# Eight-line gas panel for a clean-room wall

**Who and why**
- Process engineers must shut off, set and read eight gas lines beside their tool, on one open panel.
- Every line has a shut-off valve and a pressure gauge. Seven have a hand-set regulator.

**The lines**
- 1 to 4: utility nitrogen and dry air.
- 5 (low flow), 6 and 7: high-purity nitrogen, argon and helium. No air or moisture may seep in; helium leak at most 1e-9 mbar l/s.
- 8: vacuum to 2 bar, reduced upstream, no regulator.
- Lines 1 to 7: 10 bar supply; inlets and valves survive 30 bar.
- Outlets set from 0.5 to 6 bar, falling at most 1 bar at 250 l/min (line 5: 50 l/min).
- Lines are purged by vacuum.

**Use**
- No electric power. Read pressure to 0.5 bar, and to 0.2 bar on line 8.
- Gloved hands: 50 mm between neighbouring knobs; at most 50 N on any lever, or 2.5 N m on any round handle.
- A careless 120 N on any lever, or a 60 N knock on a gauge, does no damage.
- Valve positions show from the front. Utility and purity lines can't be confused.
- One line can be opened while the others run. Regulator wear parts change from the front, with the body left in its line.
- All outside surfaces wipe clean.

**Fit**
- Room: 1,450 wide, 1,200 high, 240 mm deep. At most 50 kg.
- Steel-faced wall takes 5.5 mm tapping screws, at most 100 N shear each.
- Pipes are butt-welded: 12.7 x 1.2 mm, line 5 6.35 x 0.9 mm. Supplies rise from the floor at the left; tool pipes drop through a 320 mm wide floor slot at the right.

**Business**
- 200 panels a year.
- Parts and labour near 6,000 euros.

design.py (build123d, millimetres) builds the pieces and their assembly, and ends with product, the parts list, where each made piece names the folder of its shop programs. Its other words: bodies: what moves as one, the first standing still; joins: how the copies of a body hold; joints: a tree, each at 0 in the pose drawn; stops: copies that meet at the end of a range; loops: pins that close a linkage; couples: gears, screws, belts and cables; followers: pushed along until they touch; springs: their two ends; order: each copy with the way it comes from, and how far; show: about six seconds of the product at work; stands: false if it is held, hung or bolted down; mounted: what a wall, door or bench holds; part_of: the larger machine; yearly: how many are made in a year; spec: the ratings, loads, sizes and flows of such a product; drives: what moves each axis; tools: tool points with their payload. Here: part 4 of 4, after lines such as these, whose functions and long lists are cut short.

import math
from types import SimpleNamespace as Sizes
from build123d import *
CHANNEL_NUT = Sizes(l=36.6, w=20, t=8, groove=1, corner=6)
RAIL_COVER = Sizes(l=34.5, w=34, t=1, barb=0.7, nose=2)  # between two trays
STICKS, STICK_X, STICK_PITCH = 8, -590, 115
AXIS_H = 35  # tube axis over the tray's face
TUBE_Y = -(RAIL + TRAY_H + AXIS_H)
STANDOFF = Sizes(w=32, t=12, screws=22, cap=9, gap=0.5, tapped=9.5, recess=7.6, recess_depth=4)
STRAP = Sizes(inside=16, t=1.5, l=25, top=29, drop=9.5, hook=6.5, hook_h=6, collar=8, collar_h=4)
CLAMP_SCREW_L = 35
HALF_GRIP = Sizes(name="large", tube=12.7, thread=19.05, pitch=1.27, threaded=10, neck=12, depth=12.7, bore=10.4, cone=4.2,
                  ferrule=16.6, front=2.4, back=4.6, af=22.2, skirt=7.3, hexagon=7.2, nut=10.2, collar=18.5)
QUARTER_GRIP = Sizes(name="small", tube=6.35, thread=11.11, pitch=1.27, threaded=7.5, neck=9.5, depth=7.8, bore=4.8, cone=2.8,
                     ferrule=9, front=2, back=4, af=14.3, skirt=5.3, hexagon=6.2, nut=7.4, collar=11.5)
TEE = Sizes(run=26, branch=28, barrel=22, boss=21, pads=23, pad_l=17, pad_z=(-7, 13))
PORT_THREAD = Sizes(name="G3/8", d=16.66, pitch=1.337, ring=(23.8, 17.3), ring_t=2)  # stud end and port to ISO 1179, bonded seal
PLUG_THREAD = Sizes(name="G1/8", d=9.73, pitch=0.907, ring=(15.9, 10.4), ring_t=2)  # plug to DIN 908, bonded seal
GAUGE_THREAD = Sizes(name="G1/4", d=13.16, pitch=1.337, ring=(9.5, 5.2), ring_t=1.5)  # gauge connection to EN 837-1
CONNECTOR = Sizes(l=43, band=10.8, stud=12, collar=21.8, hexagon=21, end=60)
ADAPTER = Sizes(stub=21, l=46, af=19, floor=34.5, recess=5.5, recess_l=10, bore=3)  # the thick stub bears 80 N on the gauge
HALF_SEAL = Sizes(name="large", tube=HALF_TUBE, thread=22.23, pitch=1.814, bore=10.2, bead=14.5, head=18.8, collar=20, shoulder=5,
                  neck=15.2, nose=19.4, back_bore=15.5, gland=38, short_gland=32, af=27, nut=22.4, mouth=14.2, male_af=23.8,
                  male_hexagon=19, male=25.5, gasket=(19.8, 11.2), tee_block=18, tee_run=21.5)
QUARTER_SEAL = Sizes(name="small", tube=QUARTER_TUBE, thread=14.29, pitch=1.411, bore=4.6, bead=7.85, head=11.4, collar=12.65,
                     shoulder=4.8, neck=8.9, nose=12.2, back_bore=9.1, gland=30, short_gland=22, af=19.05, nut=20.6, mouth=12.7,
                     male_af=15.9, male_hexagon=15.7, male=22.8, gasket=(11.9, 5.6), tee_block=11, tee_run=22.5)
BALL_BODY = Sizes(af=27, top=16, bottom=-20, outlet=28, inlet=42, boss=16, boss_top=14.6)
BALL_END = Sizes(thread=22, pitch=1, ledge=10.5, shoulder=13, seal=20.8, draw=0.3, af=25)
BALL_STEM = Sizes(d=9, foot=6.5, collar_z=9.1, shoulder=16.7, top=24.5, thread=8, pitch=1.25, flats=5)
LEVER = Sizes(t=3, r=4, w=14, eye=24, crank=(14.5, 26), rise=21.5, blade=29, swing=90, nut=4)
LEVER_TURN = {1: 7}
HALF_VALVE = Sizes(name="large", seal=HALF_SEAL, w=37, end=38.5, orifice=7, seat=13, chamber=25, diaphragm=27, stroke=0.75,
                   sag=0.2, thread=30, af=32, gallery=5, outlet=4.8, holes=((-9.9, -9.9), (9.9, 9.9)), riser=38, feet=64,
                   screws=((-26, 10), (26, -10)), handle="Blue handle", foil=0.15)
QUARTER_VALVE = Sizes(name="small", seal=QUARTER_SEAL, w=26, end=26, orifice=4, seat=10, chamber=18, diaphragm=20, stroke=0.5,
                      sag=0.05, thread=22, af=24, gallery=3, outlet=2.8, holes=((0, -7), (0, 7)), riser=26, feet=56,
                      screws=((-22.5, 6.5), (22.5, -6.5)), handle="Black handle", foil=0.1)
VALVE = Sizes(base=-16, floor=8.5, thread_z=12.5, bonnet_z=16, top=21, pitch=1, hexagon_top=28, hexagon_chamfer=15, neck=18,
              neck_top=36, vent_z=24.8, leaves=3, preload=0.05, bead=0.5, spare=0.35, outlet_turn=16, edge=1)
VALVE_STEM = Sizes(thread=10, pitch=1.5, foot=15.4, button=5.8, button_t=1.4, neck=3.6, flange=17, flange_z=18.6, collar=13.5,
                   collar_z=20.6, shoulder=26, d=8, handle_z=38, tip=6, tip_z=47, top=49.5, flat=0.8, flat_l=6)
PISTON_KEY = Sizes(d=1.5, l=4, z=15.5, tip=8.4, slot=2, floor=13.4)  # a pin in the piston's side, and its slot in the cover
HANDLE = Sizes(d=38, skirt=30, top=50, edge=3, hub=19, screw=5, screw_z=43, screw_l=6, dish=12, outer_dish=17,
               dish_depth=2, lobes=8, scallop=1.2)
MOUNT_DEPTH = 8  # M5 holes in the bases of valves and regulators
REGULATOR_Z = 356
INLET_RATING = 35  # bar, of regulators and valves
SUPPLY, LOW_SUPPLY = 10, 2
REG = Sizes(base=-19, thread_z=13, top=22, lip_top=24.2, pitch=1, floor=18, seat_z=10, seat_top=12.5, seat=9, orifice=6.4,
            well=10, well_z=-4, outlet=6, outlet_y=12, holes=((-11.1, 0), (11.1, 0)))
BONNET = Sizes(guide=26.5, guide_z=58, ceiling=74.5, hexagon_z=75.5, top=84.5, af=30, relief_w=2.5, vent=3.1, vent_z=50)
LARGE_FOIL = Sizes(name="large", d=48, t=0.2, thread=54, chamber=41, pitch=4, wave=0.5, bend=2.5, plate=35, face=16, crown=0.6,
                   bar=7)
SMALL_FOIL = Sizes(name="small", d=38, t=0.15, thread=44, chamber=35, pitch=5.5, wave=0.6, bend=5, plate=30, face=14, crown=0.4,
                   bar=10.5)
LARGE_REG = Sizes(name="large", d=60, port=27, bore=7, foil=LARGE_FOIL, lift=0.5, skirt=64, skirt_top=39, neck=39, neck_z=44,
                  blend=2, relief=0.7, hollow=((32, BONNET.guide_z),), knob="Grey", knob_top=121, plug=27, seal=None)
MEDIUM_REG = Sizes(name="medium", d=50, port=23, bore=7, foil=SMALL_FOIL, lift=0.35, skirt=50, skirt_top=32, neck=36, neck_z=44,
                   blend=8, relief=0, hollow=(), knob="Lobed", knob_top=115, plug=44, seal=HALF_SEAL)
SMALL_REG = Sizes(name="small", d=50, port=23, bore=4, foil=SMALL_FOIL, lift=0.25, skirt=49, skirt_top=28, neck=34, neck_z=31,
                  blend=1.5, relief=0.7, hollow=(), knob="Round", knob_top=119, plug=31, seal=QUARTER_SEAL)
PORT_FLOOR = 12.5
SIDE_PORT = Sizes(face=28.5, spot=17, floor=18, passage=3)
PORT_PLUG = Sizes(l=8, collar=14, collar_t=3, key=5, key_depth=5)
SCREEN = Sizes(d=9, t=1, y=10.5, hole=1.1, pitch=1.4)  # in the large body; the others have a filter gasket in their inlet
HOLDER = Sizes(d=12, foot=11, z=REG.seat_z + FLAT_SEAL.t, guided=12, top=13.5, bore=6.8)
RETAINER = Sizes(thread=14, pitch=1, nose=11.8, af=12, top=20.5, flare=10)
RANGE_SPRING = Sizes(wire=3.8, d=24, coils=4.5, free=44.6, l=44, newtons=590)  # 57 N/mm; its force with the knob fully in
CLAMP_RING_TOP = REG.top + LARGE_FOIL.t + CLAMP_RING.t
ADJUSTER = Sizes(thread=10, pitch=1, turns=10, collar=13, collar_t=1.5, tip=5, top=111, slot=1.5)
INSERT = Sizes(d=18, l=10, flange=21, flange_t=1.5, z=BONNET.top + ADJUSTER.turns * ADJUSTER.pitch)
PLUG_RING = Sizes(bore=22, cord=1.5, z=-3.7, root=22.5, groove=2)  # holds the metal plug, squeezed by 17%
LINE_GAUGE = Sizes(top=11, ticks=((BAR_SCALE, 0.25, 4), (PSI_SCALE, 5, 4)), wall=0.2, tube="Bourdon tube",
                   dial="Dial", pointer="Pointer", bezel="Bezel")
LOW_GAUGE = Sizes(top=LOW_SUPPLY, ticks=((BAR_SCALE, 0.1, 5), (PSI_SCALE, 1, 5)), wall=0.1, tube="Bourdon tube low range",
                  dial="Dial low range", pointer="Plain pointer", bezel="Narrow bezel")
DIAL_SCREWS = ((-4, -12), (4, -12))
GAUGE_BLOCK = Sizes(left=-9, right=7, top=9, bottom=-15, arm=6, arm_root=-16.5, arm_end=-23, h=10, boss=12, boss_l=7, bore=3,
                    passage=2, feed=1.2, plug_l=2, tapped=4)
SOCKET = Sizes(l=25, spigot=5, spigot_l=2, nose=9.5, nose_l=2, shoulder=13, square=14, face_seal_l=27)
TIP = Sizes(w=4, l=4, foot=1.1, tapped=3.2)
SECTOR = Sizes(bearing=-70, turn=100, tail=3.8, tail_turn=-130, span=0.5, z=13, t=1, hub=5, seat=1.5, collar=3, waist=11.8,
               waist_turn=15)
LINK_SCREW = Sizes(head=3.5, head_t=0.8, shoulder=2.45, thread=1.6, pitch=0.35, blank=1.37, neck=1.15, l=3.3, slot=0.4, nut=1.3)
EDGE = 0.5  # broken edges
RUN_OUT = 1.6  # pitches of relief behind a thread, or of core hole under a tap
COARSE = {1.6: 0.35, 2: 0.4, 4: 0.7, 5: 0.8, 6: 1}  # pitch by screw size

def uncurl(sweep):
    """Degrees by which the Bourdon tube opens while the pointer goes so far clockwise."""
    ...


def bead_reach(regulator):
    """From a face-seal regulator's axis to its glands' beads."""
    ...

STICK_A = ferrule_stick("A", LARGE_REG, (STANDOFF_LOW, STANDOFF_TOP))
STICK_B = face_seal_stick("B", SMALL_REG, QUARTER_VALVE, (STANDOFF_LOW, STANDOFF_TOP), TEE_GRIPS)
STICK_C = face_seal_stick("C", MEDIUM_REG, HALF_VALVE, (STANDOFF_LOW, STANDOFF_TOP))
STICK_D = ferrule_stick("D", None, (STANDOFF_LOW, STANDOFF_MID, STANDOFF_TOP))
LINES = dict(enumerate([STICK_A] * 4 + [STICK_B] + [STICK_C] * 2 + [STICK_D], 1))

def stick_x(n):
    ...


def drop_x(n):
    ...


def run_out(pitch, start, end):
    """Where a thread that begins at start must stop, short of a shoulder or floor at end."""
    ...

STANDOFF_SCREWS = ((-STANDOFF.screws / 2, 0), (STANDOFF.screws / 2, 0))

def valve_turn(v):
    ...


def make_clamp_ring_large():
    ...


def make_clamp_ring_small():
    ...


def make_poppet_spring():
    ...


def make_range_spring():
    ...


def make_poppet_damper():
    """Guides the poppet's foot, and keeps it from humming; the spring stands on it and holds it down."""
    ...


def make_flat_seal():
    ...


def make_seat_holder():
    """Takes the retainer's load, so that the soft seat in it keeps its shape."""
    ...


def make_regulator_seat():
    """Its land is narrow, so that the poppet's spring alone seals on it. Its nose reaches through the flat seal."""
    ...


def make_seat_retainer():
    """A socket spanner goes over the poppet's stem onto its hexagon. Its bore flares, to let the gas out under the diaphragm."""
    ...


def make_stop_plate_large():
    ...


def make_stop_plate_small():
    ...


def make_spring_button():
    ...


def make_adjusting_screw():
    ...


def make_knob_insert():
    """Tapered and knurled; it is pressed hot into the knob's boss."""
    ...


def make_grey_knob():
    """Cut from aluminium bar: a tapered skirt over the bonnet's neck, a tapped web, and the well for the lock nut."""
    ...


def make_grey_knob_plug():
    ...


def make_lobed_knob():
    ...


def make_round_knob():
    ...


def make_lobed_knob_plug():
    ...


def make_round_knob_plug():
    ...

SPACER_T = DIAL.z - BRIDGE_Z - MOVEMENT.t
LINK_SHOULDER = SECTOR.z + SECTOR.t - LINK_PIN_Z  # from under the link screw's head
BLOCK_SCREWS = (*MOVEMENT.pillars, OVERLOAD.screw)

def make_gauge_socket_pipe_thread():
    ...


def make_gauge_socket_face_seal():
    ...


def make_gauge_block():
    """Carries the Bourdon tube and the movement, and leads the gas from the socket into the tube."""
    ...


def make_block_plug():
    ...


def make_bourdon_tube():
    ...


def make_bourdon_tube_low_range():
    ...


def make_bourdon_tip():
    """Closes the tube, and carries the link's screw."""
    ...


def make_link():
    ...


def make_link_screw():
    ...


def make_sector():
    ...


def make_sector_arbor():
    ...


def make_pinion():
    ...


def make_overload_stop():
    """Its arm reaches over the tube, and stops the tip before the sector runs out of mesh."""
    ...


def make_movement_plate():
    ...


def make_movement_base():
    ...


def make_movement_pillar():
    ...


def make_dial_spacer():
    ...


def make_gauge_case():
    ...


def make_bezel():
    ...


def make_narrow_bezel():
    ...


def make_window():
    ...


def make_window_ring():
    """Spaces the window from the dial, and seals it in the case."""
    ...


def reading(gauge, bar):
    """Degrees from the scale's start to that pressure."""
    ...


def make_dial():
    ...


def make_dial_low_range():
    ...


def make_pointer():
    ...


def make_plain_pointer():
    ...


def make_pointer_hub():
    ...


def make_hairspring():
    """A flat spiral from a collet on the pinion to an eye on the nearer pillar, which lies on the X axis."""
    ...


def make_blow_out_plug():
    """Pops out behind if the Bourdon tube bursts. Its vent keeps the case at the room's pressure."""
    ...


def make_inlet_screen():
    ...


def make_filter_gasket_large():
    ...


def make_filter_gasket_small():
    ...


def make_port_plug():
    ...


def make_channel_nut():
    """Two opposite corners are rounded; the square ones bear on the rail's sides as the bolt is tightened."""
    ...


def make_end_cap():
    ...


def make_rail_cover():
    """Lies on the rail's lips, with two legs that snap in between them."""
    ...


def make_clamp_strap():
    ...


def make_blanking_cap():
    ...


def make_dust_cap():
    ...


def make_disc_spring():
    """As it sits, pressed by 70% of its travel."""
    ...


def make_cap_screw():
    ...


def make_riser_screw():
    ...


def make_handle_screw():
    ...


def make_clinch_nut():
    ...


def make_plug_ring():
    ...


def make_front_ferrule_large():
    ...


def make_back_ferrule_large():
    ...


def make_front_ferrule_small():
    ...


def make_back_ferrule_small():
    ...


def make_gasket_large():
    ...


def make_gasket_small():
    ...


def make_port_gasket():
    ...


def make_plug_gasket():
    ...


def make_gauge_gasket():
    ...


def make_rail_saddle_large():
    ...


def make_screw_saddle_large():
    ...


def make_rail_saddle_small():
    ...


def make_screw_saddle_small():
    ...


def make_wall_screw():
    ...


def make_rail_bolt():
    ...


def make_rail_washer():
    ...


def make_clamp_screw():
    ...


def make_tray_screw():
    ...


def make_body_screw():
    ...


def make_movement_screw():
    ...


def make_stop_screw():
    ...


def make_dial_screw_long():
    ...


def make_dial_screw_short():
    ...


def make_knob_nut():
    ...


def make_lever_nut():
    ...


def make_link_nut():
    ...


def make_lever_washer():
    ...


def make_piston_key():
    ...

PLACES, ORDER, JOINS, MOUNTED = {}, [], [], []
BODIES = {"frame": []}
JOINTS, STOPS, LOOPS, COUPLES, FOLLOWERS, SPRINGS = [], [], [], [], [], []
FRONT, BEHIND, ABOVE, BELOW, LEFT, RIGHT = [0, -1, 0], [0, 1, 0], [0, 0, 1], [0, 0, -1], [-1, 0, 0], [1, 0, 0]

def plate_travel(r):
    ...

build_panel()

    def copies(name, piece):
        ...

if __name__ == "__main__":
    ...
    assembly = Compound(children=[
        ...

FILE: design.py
        *copies("Poppet spring", make_poppet_spring()),  # Poppet spring
        *copies("Range spring", make_range_spring()),  # Range spring
        *copies("Poppet damper", make_poppet_damper()),  # Poppet damper
        *copies("Flat seal", make_flat_seal()),  # Flat seal
        *copies("Seat holder", make_seat_holder()),  # Seat holder
        *copies("Regulator seat", make_regulator_seat()),  # Regulator seat
        *copies("Seat retainer", make_seat_retainer()),  # Seat retainer
        *copies("Clamp ring large", make_clamp_ring_large()),  # Clamp ring large
        *copies("Clamp ring small", make_clamp_ring_small()),  # Clamp ring small
        *copies("Stop plate large", make_stop_plate_large()),  # Stop plate large
        *copies("Stop plate small", make_stop_plate_small()),  # Stop plate small
        *copies("Spring button", make_spring_button()),  # Spring button
        *copies("Adjusting screw", make_adjusting_screw()),  # Adjusting screw
        *copies("Knob insert", make_knob_insert()),  # Knob insert
        *copies("Grey knob", make_grey_knob()),  # Grey knob
        *copies("Lobed knob", make_lobed_knob()),  # Lobed knob
        *copies("Round knob", make_round_knob()),  # Round knob

        *copies("Grey knob plug", make_grey_knob_plug()),  # Grey knob plug
        *copies("Lobed knob plug", make_lobed_knob_plug()),  # Lobed knob plug
        *copies("Round knob plug", make_round_knob_plug()),  # Round knob plug
        *copies("Gauge socket pipe thread", make_gauge_socket_pipe_thread()),  # Gauge socket pipe thread
        *copies("Gauge socket face seal", make_gauge_socket_face_seal()),  # Gauge socket face seal
        *copies("Gauge block", make_gauge_block()),  # Gauge block
        *copies("Block plug", make_block_plug()),  # Block plug
        *copies("Bourdon tube", make_bourdon_tube()),  # Bourdon tube
        *copies("Bourdon tube low range", make_bourdon_tube_low_range()),  # Bourdon tube low range
        *copies("Bourdon tip", make_bourdon_tip()),  # Bourdon tip
        *copies("Link", make_link()),  # Link
        *copies("Sector", make_sector()),  # Sector
        *copies("Movement base", make_movement_base()),  # Movement base
        *copies("Overload stop", make_overload_stop()),  # Overload stop
        *copies("Movement plate", make_movement_plate()),  # Movement plate
        *copies("Link screw", make_link_screw()),  # Link screw
        *copies("Sector arbor", make_sector_arbor()),  # Sector arbor
        *copies("Pinion", make_pinion()),  # Pinion
        *copies("Pointer hub", make_pointer_hub()),  # Pointer hub
        *copies("Movement pillar", make_movement_pillar()),  # Movement pillar
        *copies("Dial spacer", make_dial_spacer()),  # Dial spacer
        *copies("Gauge case", make_gauge_case()),  # Gauge case
        *copies("Bezel", make_bezel()),  # Bezel
        *copies("Narrow bezel", make_narrow_bezel()),  # Narrow bezel
        *copies("Window", make_window()),  # Window
        *copies("Window ring", make_window_ring()),  # Window ring
        *copies("Dial", make_dial()),  # Dial
        *copies("Dial low range", make_dial_low_range()),  # Dial low range
        *copies("Pointer", make_pointer()),  # Pointer
        *copies("Plain pointer", make_plain_pointer()),  # Plain pointer
        *copies("Hairspring", make_hairspring()),  # Hairspring
        *copies("Blow-out plug", make_blow_out_plug()),  # Blow-out plug
        *copies("Inlet screen", make_inlet_screen()),  # Inlet screen
        *copies("Filter gasket large", make_filter_gasket_large()),  # Filter gasket large
        *copies("Filter gasket small", make_filter_gasket_small()),  # Filter gasket small
        *copies("Front ferrule large", make_front_ferrule_large()),  # Front ferrule large
        *copies("Back ferrule large", make_back_ferrule_large()),  # Back ferrule large
        *copies("Front ferrule small", make_front_ferrule_small()),  # Front ferrule small
        *copies("Back ferrule small", make_back_ferrule_small()),  # Back ferrule small
        *copies("Gasket large", make_gasket_large()),  # Gasket large
        *copies("Gasket small", make_gasket_small()),  # Gasket small
        *copies("Port gasket", make_port_gasket()),  # Port gasket
        *copies("Plug gasket", make_plug_gasket()),  # Plug gasket
        *copies("Gauge gasket", make_gauge_gasket()),  # Gauge gasket
        *copies("Port plug", make_port_plug()),  # Port plug
        *copies("Channel nut", make_channel_nut()),  # Channel nut
        *copies("End cap", make_end_cap()),  # End cap
        *copies("Rail cover", make_rail_cover()),  # Rail cover
        *copies("Clamp strap", make_clamp_strap()),  # Clamp strap
        *copies("Rail saddle large", make_rail_saddle_large()),  # Rail saddle large
        *copies("Screw saddle large", make_screw_saddle_large()),  # Screw saddle large
        *copies("Rail saddle small", make_rail_saddle_small()),  # Rail saddle small
        *copies("Screw saddle small", make_screw_saddle_small()),  # Screw saddle small
        *copies("Blanking cap", make_blanking_cap()),  # Blanking cap
        *copies("Dust cap", make_dust_cap()),  # Dust cap
        *copies("Wall screw", make_wall_screw()),  # Wall screw
        *copies("Rail bolt", make_rail_bolt()),  # Rail bolt
        *copies("Rail washer", make_rail_washer()),  # Rail washer
        *copies("Clamp screw", make_clamp_screw()),  # Clamp screw
        *copies("Cap screw", make_cap_screw()),  # Cap screw
        *copies("Riser screw", make_riser_screw()),  # Riser screw
        *copies("Tray screw", make_tray_screw()),  # Tray screw
        *copies("Body screw", make_body_screw()),  # Body screw
        *copies("Movement screw", make_movement_screw()),  # Movement screw
        *copies("Stop screw", make_stop_screw()),  # Stop screw
        *copies("Dial screw long", make_dial_screw_long()),  # Dial screw long
        *copies("Dial screw short", make_dial_screw_short()),  # Dial screw short
        *copies("Handle screw", make_handle_screw()),  # Handle screw
        *copies("Knob nut", make_knob_nut()),  # Knob nut
        *copies("Lever nut", make_lever_nut()),  # Lever nut
        *copies("Link nut", make_link_nut()),  # Link nut
        *copies("Clinch nut", make_clinch_nut()),  # Clinch nut
        *copies("Plug ring", make_plug_ring()),  # Plug ring
        *copies("Lever washer", make_lever_washer()),  # Lever washer
        *copies("Disc spring", make_disc_spring()),  # Disc spring
        *copies("Piston key", make_piston_key()),  # Piston key
    ])


def thread(male, d, pitch, start, end):
    """Along Z between two heights, or between two points."""
    start, end = [list(p) if isinstance(p, tuple) else [0, 0, p] for p in (start, end)]
    return {"male": male, "d": d, "pitch": pitch, "from": start, "to": end}


def short_of(male, d, pitch, start, end):
    """A thread along Z that runs out before a shoulder or floor."""
    return thread(male, d, pitch, start, run_out(pitch, start, end))


def tapped(d, places, start, end):
    return [thread(False, d, COARSE[d], (*at, start), (*at, end)) for at in places]


def on_flow_axis(male, d, pitch, start, end, sides=(-1, 1)):
    return [thread(male, d, pitch, (0, side * start, 0), (0, side * end, 0)) for side in sides]


def grip_thread(g, end):
    return g.thread, g.pitch, end - g.threaded, end


def regulator_threads(r):
    return [short_of(True, r.foil.thread, REG.pitch, REG.top, REG.thread_z),
            short_of(False, RETAINER.thread, RETAINER.pitch, REG.floor, HOLDER.guided),
            *tapped(5, REG.holes, REG.base, REG.base + MOUNT_DEPTH)]


def valve_threads(v):
    return [*on_flow_axis(True, v.seal.thread, v.seal.pitch, v.w / 2 + RUN_OUT * v.seal.pitch, v.end - v.seal.shoulder),
            short_of(False, v.thread, VALVE.pitch, VALVE.top, VALVE.thread_z),
            *tapped(5, v.holes, VALVE.base, VALVE.base + MOUNT_DEPTH)]


def made(name, material, finish, *threads, **more):
    return name, {"folder": name.lower().replace(" ", "_"), "material": material, "finish": finish,
                  **({"threads": list(threads)} if threads else {}), **more}


def bought(name, sold_as, finish="stainless", **more):
    return name, {"bought": sold_as, "finish": finish, **more}


# Stainless bar is cold-drawn, with a yield of 380 MPa or more; 17-4PH is bought aged, and cut as it is
WETTED, SHEET, BAR, BRASS = "stainless steel 316L", "stainless steel 304", "stainless steel 303", "brass C360"
FOIL = "stainless spring steel 301"  # hard-rolled strip to EN 10151, with a yield of 1100 MPa or more; the gases are inert
SEALS, GRIPS = (HALF_SEAL, QUARTER_SEAL), (HALF_GRIP, QUARTER_GRIP)
VALVES, REGULATORS, FOILS = (HALF_VALVE, QUARTER_VALVE), (LARGE_REG, MEDIUM_REG, SMALL_REG), (LARGE_FOIL, SMALL_FOIL)
STICK_KINDS, GAUGES = (STICK_A, STICK_B, STICK_C, STICK_D), (LINE_GAUGE, LOW_GAUGE)
HANDLE_THREAD = thread(False, HANDLE.screw, COARSE[HANDLE.screw], (HANDLE.hub / 2, 0, HANDLE.screw_z),
                       (VALVE_STEM.d / 2, 0, HANDLE.screw_z))
PIECES = dict([
    *[made(name, SHEET, "stainless") for name in ("Wall rail", "Short wall rail", "Front rail")],
    *[made(f"Tray {s.tray}", SHEET, "polished stainless") for s in STICK_KINDS],
    made("Label", "PET", "white plastic"),
    made("Regulator riser", SHEET, "polished stainless"),
    *[made(f"Valve riser {v.name}", SHEET, "polished stainless") for v in VALVES],
    *[made(f"Standoff {s.name}", SHEET, "stainless",
           *tapped(4, STANDOFF_SCREWS, -STANDOFF.gap / 2, -STANDOFF.gap / 2 - STANDOFF.tapped),
           *tapped(4, STANDOFF_SCREWS, -AXIS_H, STANDOFF.tapped - AXIS_H)) for s in SEALS],
    *[made(f"Standoff cap {s.name}", SHEET, "stainless") for s in SEALS],
    made("Nipple", WETTED, "stainless"),
    *[made(f"Supply tube {s.tray}", WETTED, "stainless") for s in STICK_KINDS],
    *[made(f"Arch {n}", WETTED, "stainless") for n in LINES],

    *[made(f"Compression nut {g.name}", "stainless steel 316", "stainless", short_of(False, g.thread, g.pitch, -g.skirt, g.back))
      for g in GRIPS],
    made("Connector", WETTED, "stainless", short_of(True, PORT_THREAD.d, PORT_THREAD.pitch, 0, CONNECTOR.band),
         thread(True, *grip_thread(HALF_GRIP, CONNECTOR.l))),
    made("Compression tee", WETTED, "stainless", *on_flow_axis(True, *grip_thread(HALF_GRIP, TEE.run)),
         thread(True, *grip_thread(QUARTER_GRIP, TEE.branch))),
    made("Gauge adapter", WETTED, "stainless", short_of(False, GAUGE_THREAD.d, GAUGE_THREAD.pitch, ADAPTER.l, ADAPTER.floor)),
    *[made(f"{kind} {s.name}", WETTED, "polished stainless") for kind in ("Gland", "Short gland") for s in SEALS],
    made("Gauge gland", WETTED, "polished stainless"),
    *[made(f"Female nut {s.name}", "stainless steel 316", "stainless", thread(False, s.thread, s.pitch, -s.mouth, 0))
      for s in SEALS],
    *[made(f"Male nut {s.name}", "stainless steel 316", "stainless",
           thread(True, s.thread, s.pitch, s.shoulder, s.male_hexagon - RUN_OUT * s.pitch)) for s in SEALS],
    *[made(f"Weld tee {s.name}", WETTED, "polished stainless") for s in SEALS],

    made("Ball valve body", WETTED, "stainless", *on_flow_axis(True, *grip_thread(HALF_GRIP, BALL_BODY.outlet), [1]),
         *on_flow_axis(False, BALL_END.thread, BALL_END.pitch, -BALL_BODY.bottom, BALL_END.ledge + RUN_OUT * BALL_END.pitch,
                       [-1])),
    made("Ball valve end", WETTED, "stainless",
         short_of(True, BALL_END.thread, BALL_END.pitch, BALL_END.shoulder, BALL_END.draw - BALL_BODY.bottom),
         thread(True, *grip_thread(HALF_GRIP, BALL_BODY.inlet))),
    made("Ball", WETTED, "polished stainless"),
    *[made(name, "PTFE", "white plastic") for name in ("Ball seat", "Body seal", "Stem packing")],
    made("Thrust washer", "PCTFE", "white plastic"),
    made("Ball stem", WETTED, "stainless",
         thread(True, BALL_STEM.thread, BALL_STEM.pitch, BALL_STEM.shoulder + LEVER.t, BALL_STEM.top)),
    made("Packing follower", BAR, "stainless"),
    made("Lever stop", SHEET, "stainless"),
    made("Lever", SHEET, "stainless"),
    made("Lever grip", "PVC", "#1238b4 plastic"),

    *[made(f"Valve body {v.name}", WETTED, "polished stainless", *valve_threads(v), set=True) for v in VALVES],
    *[made(f"Valve seat {v.name}", "PCTFE", "white plastic") for v in VALVES],
    *[made(f"Valve diaphragm {v.name}", FOIL, "stainless", flexible=True) for v in VALVES],
    *[made(f"Valve cover {v.name}", BAR, "stainless") for v in VALVES],
    *[made(f"Valve bonnet {v.name}", BAR, "stainless", thread(True, v.thread, VALVE.pitch, VALVE.bonnet_z, VALVE.top),
           thread(False, VALVE_STEM.thread, VALVE_STEM.pitch, VALVE.neck_top, VALVE_STEM.shoulder)) for v in VALVES],
    made("Valve stem", "stainless steel 17-4PH", "stainless",
         short_of(True, VALVE_STEM.thread, VALVE_STEM.pitch, VALVE_STEM.handle_z, VALVE_STEM.shoulder)),
    made("Valve piston", BRASS, "brass"),
    made("Blue handle", "aluminium 6061-T6", "#1668c0 paint", HANDLE_THREAD),
    made("Black handle", "aluminium 6061-T6", "black paint", HANDLE_THREAD),
    made("Position flag", "acetal (POM)", "#f2c200 plastic"),

    made("Regulator body large", WETTED, "polished stainless", *regulator_threads(LARGE_REG),
         *on_flow_axis(False, PORT_THREAD.d, PORT_THREAD.pitch, LARGE_REG.port, PORT_FLOOR + RUN_OUT * PORT_THREAD.pitch),
         thread(False, PLUG_THREAD.d, PLUG_THREAD.pitch, (SIDE_PORT.face, 0, 0),
                (SIDE_PORT.floor + RUN_OUT * PLUG_THREAD.pitch, 0, 0))),
    *[made(f"Regulator body {r.name}", WETTED, "polished stainless", *regulator_threads(r)) for r in (MEDIUM_REG, SMALL_REG)],
    *[made(f"Regulator bonnet {r.name}", BAR, "polished stainless",
           short_of(False, r.foil.thread, REG.pitch, REG.thread_z + EDGE, CLAMP_RING_TOP),
           thread(False, ADJUSTER.thread, ADJUSTER.pitch, BONNET.top, BONNET.ceiling)) for r in REGULATORS],
    *[made(f"Regulator diaphragm {f.name}", FOIL, "stainless", flexible=True) for f in FOILS],
    made("Poppet", WETTED, "stainless"),
    made("Poppet spring", SHEET, "stainless"),
    made("Range spring", "spring steel", "blackened steel"),
    made("Poppet damper", "PTFE", "white plastic"),
    made("Flat seal", "nickel alloy 200", "stainless"),
    made("Seat holder", WETTED, "stainless"),
    made("Regulator seat", "PCTFE", "white plastic"),
    made("Seat retainer", WETTED, "stainless", thread(True, RETAINER.thread, RETAINER.pitch, HOLDER.top, REG.floor - EDGE)),
    *[made(f"Clamp ring {f.name}", SHEET, "stainless") for f in FOILS],
    *[made(f"Stop plate {f.name}", BAR, "stainless") for f in FOILS],
    made("Spring button", BRASS, "brass"),
    made("Adjusting screw", "stainless steel 17-4PH", "stainless",
         short_of(True, ADJUSTER.thread, ADJUSTER.pitch, ADJUSTER.top, BONNET.ceiling)),
    made("Knob insert", BRASS, "brass", thread(False, ADJUSTER.thread, ADJUSTER.pitch, 0, INSERT.l)),
    made("Grey knob", "aluminium 6061-T6", "anodised aluminium",
         thread(False, ADJUSTER.thread, ADJUSTER.pitch, INSERT.z, INSERT.z + INSERT.l)),
    made("Lobed knob", "ABS", "black plastic"),
    made("Round knob", "ABS", "black plastic"),
    made("Grey knob plug", "aluminium 6061-T6", "polished aluminium"),
    made("Lobed knob plug", "ABS", "black plastic"),
    made("Round knob plug", "ABS", "white plastic"),

    made("Gauge socket pipe thread", WETTED, "stainless",
         short_of(True, GAUGE_THREAD.d, GAUGE_THREAD.pitch, SOCKET.nose_l, SOCKET.shoulder)),
    made("Gauge socket face seal", WETTED, "stainless",
         thread(True, QUARTER_SEAL.thread, QUARTER_SEAL.pitch, QUARTER_SEAL.shoulder,
                QUARTER_SEAL.male_hexagon - RUN_OUT * QUARTER_SEAL.pitch)),
    made("Gauge block", WETTED, "stainless", *tapped(2, BLOCK_SCREWS, GAUGE_BLOCK.h, GAUGE_BLOCK.h - GAUGE_BLOCK.tapped)),
    made("Block plug", WETTED, "stainless"),
    *[made(gauge.tube, WETTED, "stainless", flexible=True) for gauge in GAUGES],
    made("Bourdon tip", WETTED, "stainless",
         thread(False, LINK_SCREW.thread, LINK_SCREW.pitch, SECTOR.z + SECTOR.t, SECTOR.z + SECTOR.t - TIP.tapped)),
    made("Link screw", SHEET, "stainless",
         thread(True, LINK_SCREW.thread, LINK_SCREW.pitch, -LINK_SCREW.l, LINK_SHOULDER - LINK_SCREW.pitch)),
    *[made(name, "brass C260", "brass") for name in ("Sector", "Link", "Movement plate", "Movement base", "Overload stop")],
    made("Dial spacer", "brass C260", "brass", *tapped(2, DIAL_SCREWS[1:], SPACER_T, 0)),
    *[made(name, BAR, "stainless") for name in ("Sector arbor", "Pinion")],
    made("Pointer hub", "aluminium 5052-H32", "aluminium", set=True),
    made("Movement pillar", BRASS, "brass"),
    made("Gauge case", SHEET, "polished stainless"),
    *[made(gauge.bezel, SHEET, "polished stainless", set=True) for gauge in GAUGES],
    made("Window", "soda-lime glass", "clear"),
    made("Window ring", "silicone", "white rubber"),
    *[made(gauge.dial, "aluminium 5052-H32", "white paint") for gauge in GAUGES],
    *[made(name, "aluminium 5052-H32", "black paint") for name in ("Pointer", "Plain pointer")],

    bought("Hairspring", "gauge hairspring with collet, 4 turns of 0.06 x 0.4", "bronze", material="phosphor bronze",
           flexible=True),
    bought("Blow-out plug", "vented silicone grommet for a 6 hole", "black rubber", material="silicone"),
    bought("Inlet screen", f"mesh filter disc {SCREEN.d} x {SCREEN.t}, 316L", material=WETTED),
    bought("Filter gasket large", "filter gasket 1/2 face seal, 316L mesh", "silver", material=WETTED),
    bought("Filter gasket small", "filter gasket 1/4 face seal, 316L mesh", "silver", material=WETTED),
    *[bought(f"{which} ferrule {g.name}", f"{which.lower()} ferrule for {g.tube} tube", material="stainless steel 316")
      for g in GRIPS for which in ("Front", "Back")],
    bought("Gasket large", "metal seal gasket 1/2 face seal", "silver", material="stainless steel 316", grams=1.16),
    bought("Gasket small", "metal seal gasket 1/4 face seal", "silver", material="stainless steel 316", grams=0.48),
    *[bought(f"{name} gasket", f"bonded seal {pipe.name}, self-centring, 316 with an FKM lip", material="stainless steel 316")
      for name, pipe in (("Port", PORT_THREAD), ("Plug", PLUG_THREAD))],
    bought("Gauge gasket", f"flat sealing ring for {GAUGE_THREAD.name}, soft nickel", material="nickel alloy 200"),
    bought("Port plug", "hexagon socket screw plug G1/8 with collar", material=WETTED,
           threads=[thread(True, PLUG_THREAD.d, PLUG_THREAD.pitch, 0, -PORT_PLUG.l)]),
    bought("Channel nut", "strut channel nut M10", "zinc steel", material="mild steel S235",
           threads=[thread(False, 10, 1.5, CHANNEL_NUT.groove, CHANNEL_NUT.groove - CHANNEL_NUT.t)]),
    bought("End cap", "strut end cap 41 x 41", "white plastic", material="LDPE"),
    bought("Rail cover", f"strut closure strip 41, cut to {RAIL_COVER.l}", "white plastic", material="PVC"),
    bought("Clamp strap", "hook-on strut clamp 16", material=SHEET,
           threads=tapped(6, [(0, -STRAP.drop)], STRAP.top, STRAP.top - STRAP.collar_h)),
    *[bought(f"{which} saddle {s.name}",
             f"strut clamp {which.lower()} saddle for {s.tube.d} tube", "#14a088 plastic", material="PP") for s in SEALS
      for which in ("Rail", "Screw")],
    bought("Blanking cap", "face seal cap 1/2", material="stainless steel 316"),
    bought("Dust cap", "tapered dust cap 22", "#ff86c4 plastic", material="LDPE"),
    bought("Wall screw", "TAPPING 5.5x25", hosted=True),
    bought("Rail bolt", "ISO4017 M10x20"),
    bought("Rail washer", "ISO7089 M10"),
    bought("Clamp screw", f"ISO7045 M6x{CLAMP_SCREW_L}"),
    bought("Cap screw", "ISO4762 M4x12"),
    bought("Riser screw", "ISO4762 M4x8"),
    bought("Tray screw", "ISO7045 M4x8"),
    bought("Body screw", "ISO7045 M5x8"),
    bought("Movement screw", "ISO7045 M2x10"),
    bought("Stop screw", "ISO7045 M2x5"),
    bought("Dial screw long", "ISO7045 M2x12"),
    bought("Dial screw short", "ISO7045 M2x4"),
    bought("Handle screw", f"ISO4026 M{HANDLE.screw}x{HANDLE.screw_l}"),
    bought("Knob nut", "ISO4035 M10x1"),
    bought("Lever nut", "ISO4035 M8"),
    bought("Link nut", "ISO4032 M1.6"),
    bought("Clinch nut", "CLINCH M4"),  # the hardened kind, for stainless sheet
    bought("Plug ring", f"ORING {PLUG_RING.bore}x{PLUG_RING.cord}", "black rubber"),
    bought("Lever washer", "serrated lock washer DIN 6798 A 8.4", material="stainless spring steel 301"),
    bought("Disc spring", "disc spring DIN 2093 B, 18 x 9.2 x 0.7, 530 N", material="stainless spring steel 301"),
    bought("Piston key", f"ISO2338 {PISTON_KEY.d}x{PISTON_KEY.l}"),
])


def valve_at(n, opened):
    v = LINES[n].valve
    return (0 if opened else valve_turn(v)) if v else (LEVER.swing if opened else 0) - LEVER_TURN.get(n, 0)


def flows(n):
    """Through the shut-off valve, and through the regulator."""
    stick, x = LINES[n], stick_x(n)
    gas = {"of": "nitrogen", "bar": SUPPLY if stick.regulator else LOW_SUPPLY}
    reach = stick.valve.end - 2 if stick.valve else BALL_BODY.outlet
    yield {**gas, "in": [x, TUBE_Y, stick.valve_z - reach], "out": [x, TUBE_Y, stick.valve_z + reach],
           "open": {f"valve {n}": valve_at(n, True)}, "shut": {f"valve {n}": valve_at(n, False)}}
    if stick.regulator:
        reach = bead_reach(stick.regulator) - 2 if stick.valve else CONNECTOR.end
        yield {**gas, "in": [x, TUBE_Y, REGULATOR_Z - reach], "out": [x, TUBE_Y, REGULATOR_Z + reach],
               "open": {f"diaphragm {n}": plate_travel(stick.regulator)}, "shut": {f"diaphragm {n}": 0}}


def showing(gauge, bar):
    return uncurl(reading(gauge, bar) - reading(gauge, 0))


def setting(share):
    """All regulators wound in by that share of their range, with their diaphragms and their gauges."""
    return {f"{name} {n}": round(value, 3) for n, stick in LINES.items() if (r := stick.regulator)
            for name, value in (("knob", share * 360 * ADJUSTER.turns), ("diaphragm", share * plate_travel(r)),
                                ("bourdon", showing(LINE_GAUGE, share * r.foil.bar)))}


product = {
    "name": "Wall-mounted gas valve panel, eight lines",
    "yearly": 200,
    "pieces": PIECES,
    "bodies": BODIES,
    "joins": JOINS,
    "joints": JOINTS,
    "stops": STOPS,
    "loops": LOOPS,
    "couples": COUPLES,
    "followers": FOLLOWERS,
    "springs": SPRINGS,
    "drives": [],  # hands and gas pressure move everything; there is no electric part
    "tools": [],
    "order": ORDER,
    "show": [
        {"move": {**{f"valve {n}": valve_at(n, True) for n in LINES}, f"bourdon {STICKS}": showing(LOW_GAUGE, 1.2)},
         "seconds": 1.2},
        {"move": setting(0.8), "seconds": 2.4},
        {"move": {**{f"valve {n}": valve_at(n, False) for n in LINES}, f"bourdon {STICKS}": 0}, "seconds": 1.2},
        {"move": setting(0), "seconds": 1.6},
    ],
    "stands": False,
    "mounted": MOUNTED,
    "part_of": "gas distribution on a clean-room wall",
    "spec": {
        "grams": 40000,
        "size": [1300, None, 1085],
        "bar": SUPPLY,  # of the seven regulated lines; the last line is rated from vacuum to LOW_SUPPLY
        "work": [
            {"drive": "knob 6", "by": "hand", "out": "button 6", "travel": ADJUSTER.turns * ADJUSTER.pitch,
             "newtons": RANGE_SPRING.newtons},
            {"drive": "valve 6", "by": "hand", "out": "piston 6", "travel": HALF_VALVE.stroke,
             "newtons": 1800},  # gas and leaves take 940 N at 35 bar and 310 N at 10 bar; the seat takes the rest
        ],
        "loads": [
            *[{"in": f"{name}-1", "bar": INLET_RATING} for name in PIECES if " body" in name],
            *[{"in": f"{gauge.tube}-1", "bar": gauge.top} for gauge in GAUGES],
            # A hand's full force against the stops
            {"joint": "valve 8", "newtons": 150},
            {"joint": "valve 6", "newton_metres": 3},
            {"joint": "knob 6", "newton_metres": 5},
        ],
        "range_c": [-20, 60],
        "meets": ["N2", "Ar", "He", "clean dry air"],
        "wetted": [f"{name}-1" for name, piece in PIECES.items()
                   if any(word in name.lower() for word in ("gasket", "poppet", "diaphragm"))
                   or piece.get("material") in (WETTED, "PTFE", "PCTFE", "nickel alloy 200")],
        "mates": [
            ["Valve body large-1", "face seal 1/2 male", [stick_x(6), TUBE_Y, STICK_C.valve_z - HALF_VALVE.end], BELOW],
            ["Valve body small-1", "face seal 1/4 male", [stick_x(5), TUBE_Y, STICK_B.valve_z - QUARTER_VALVE.end], BELOW],
            *[[f"Arch {n}-1", f"weld end {stick.tube.d}", [drop_x(n), TUBE_Y, 0], BELOW] for n, stick in LINES.items()],
            *[[f"Supply tube {s.tray}-1", f"weld end {s.tube.d}", list(place.position), BELOW] for s in STICK_KINDS
              for place in PLACES[f"Supply tube {s.tray}"][:1]],
        ],
        "flows": [flow for n in LINES if LINES[n] is not LINES.get(n + 1) for flow in flows(n)],  # one line of each kind
    },
}
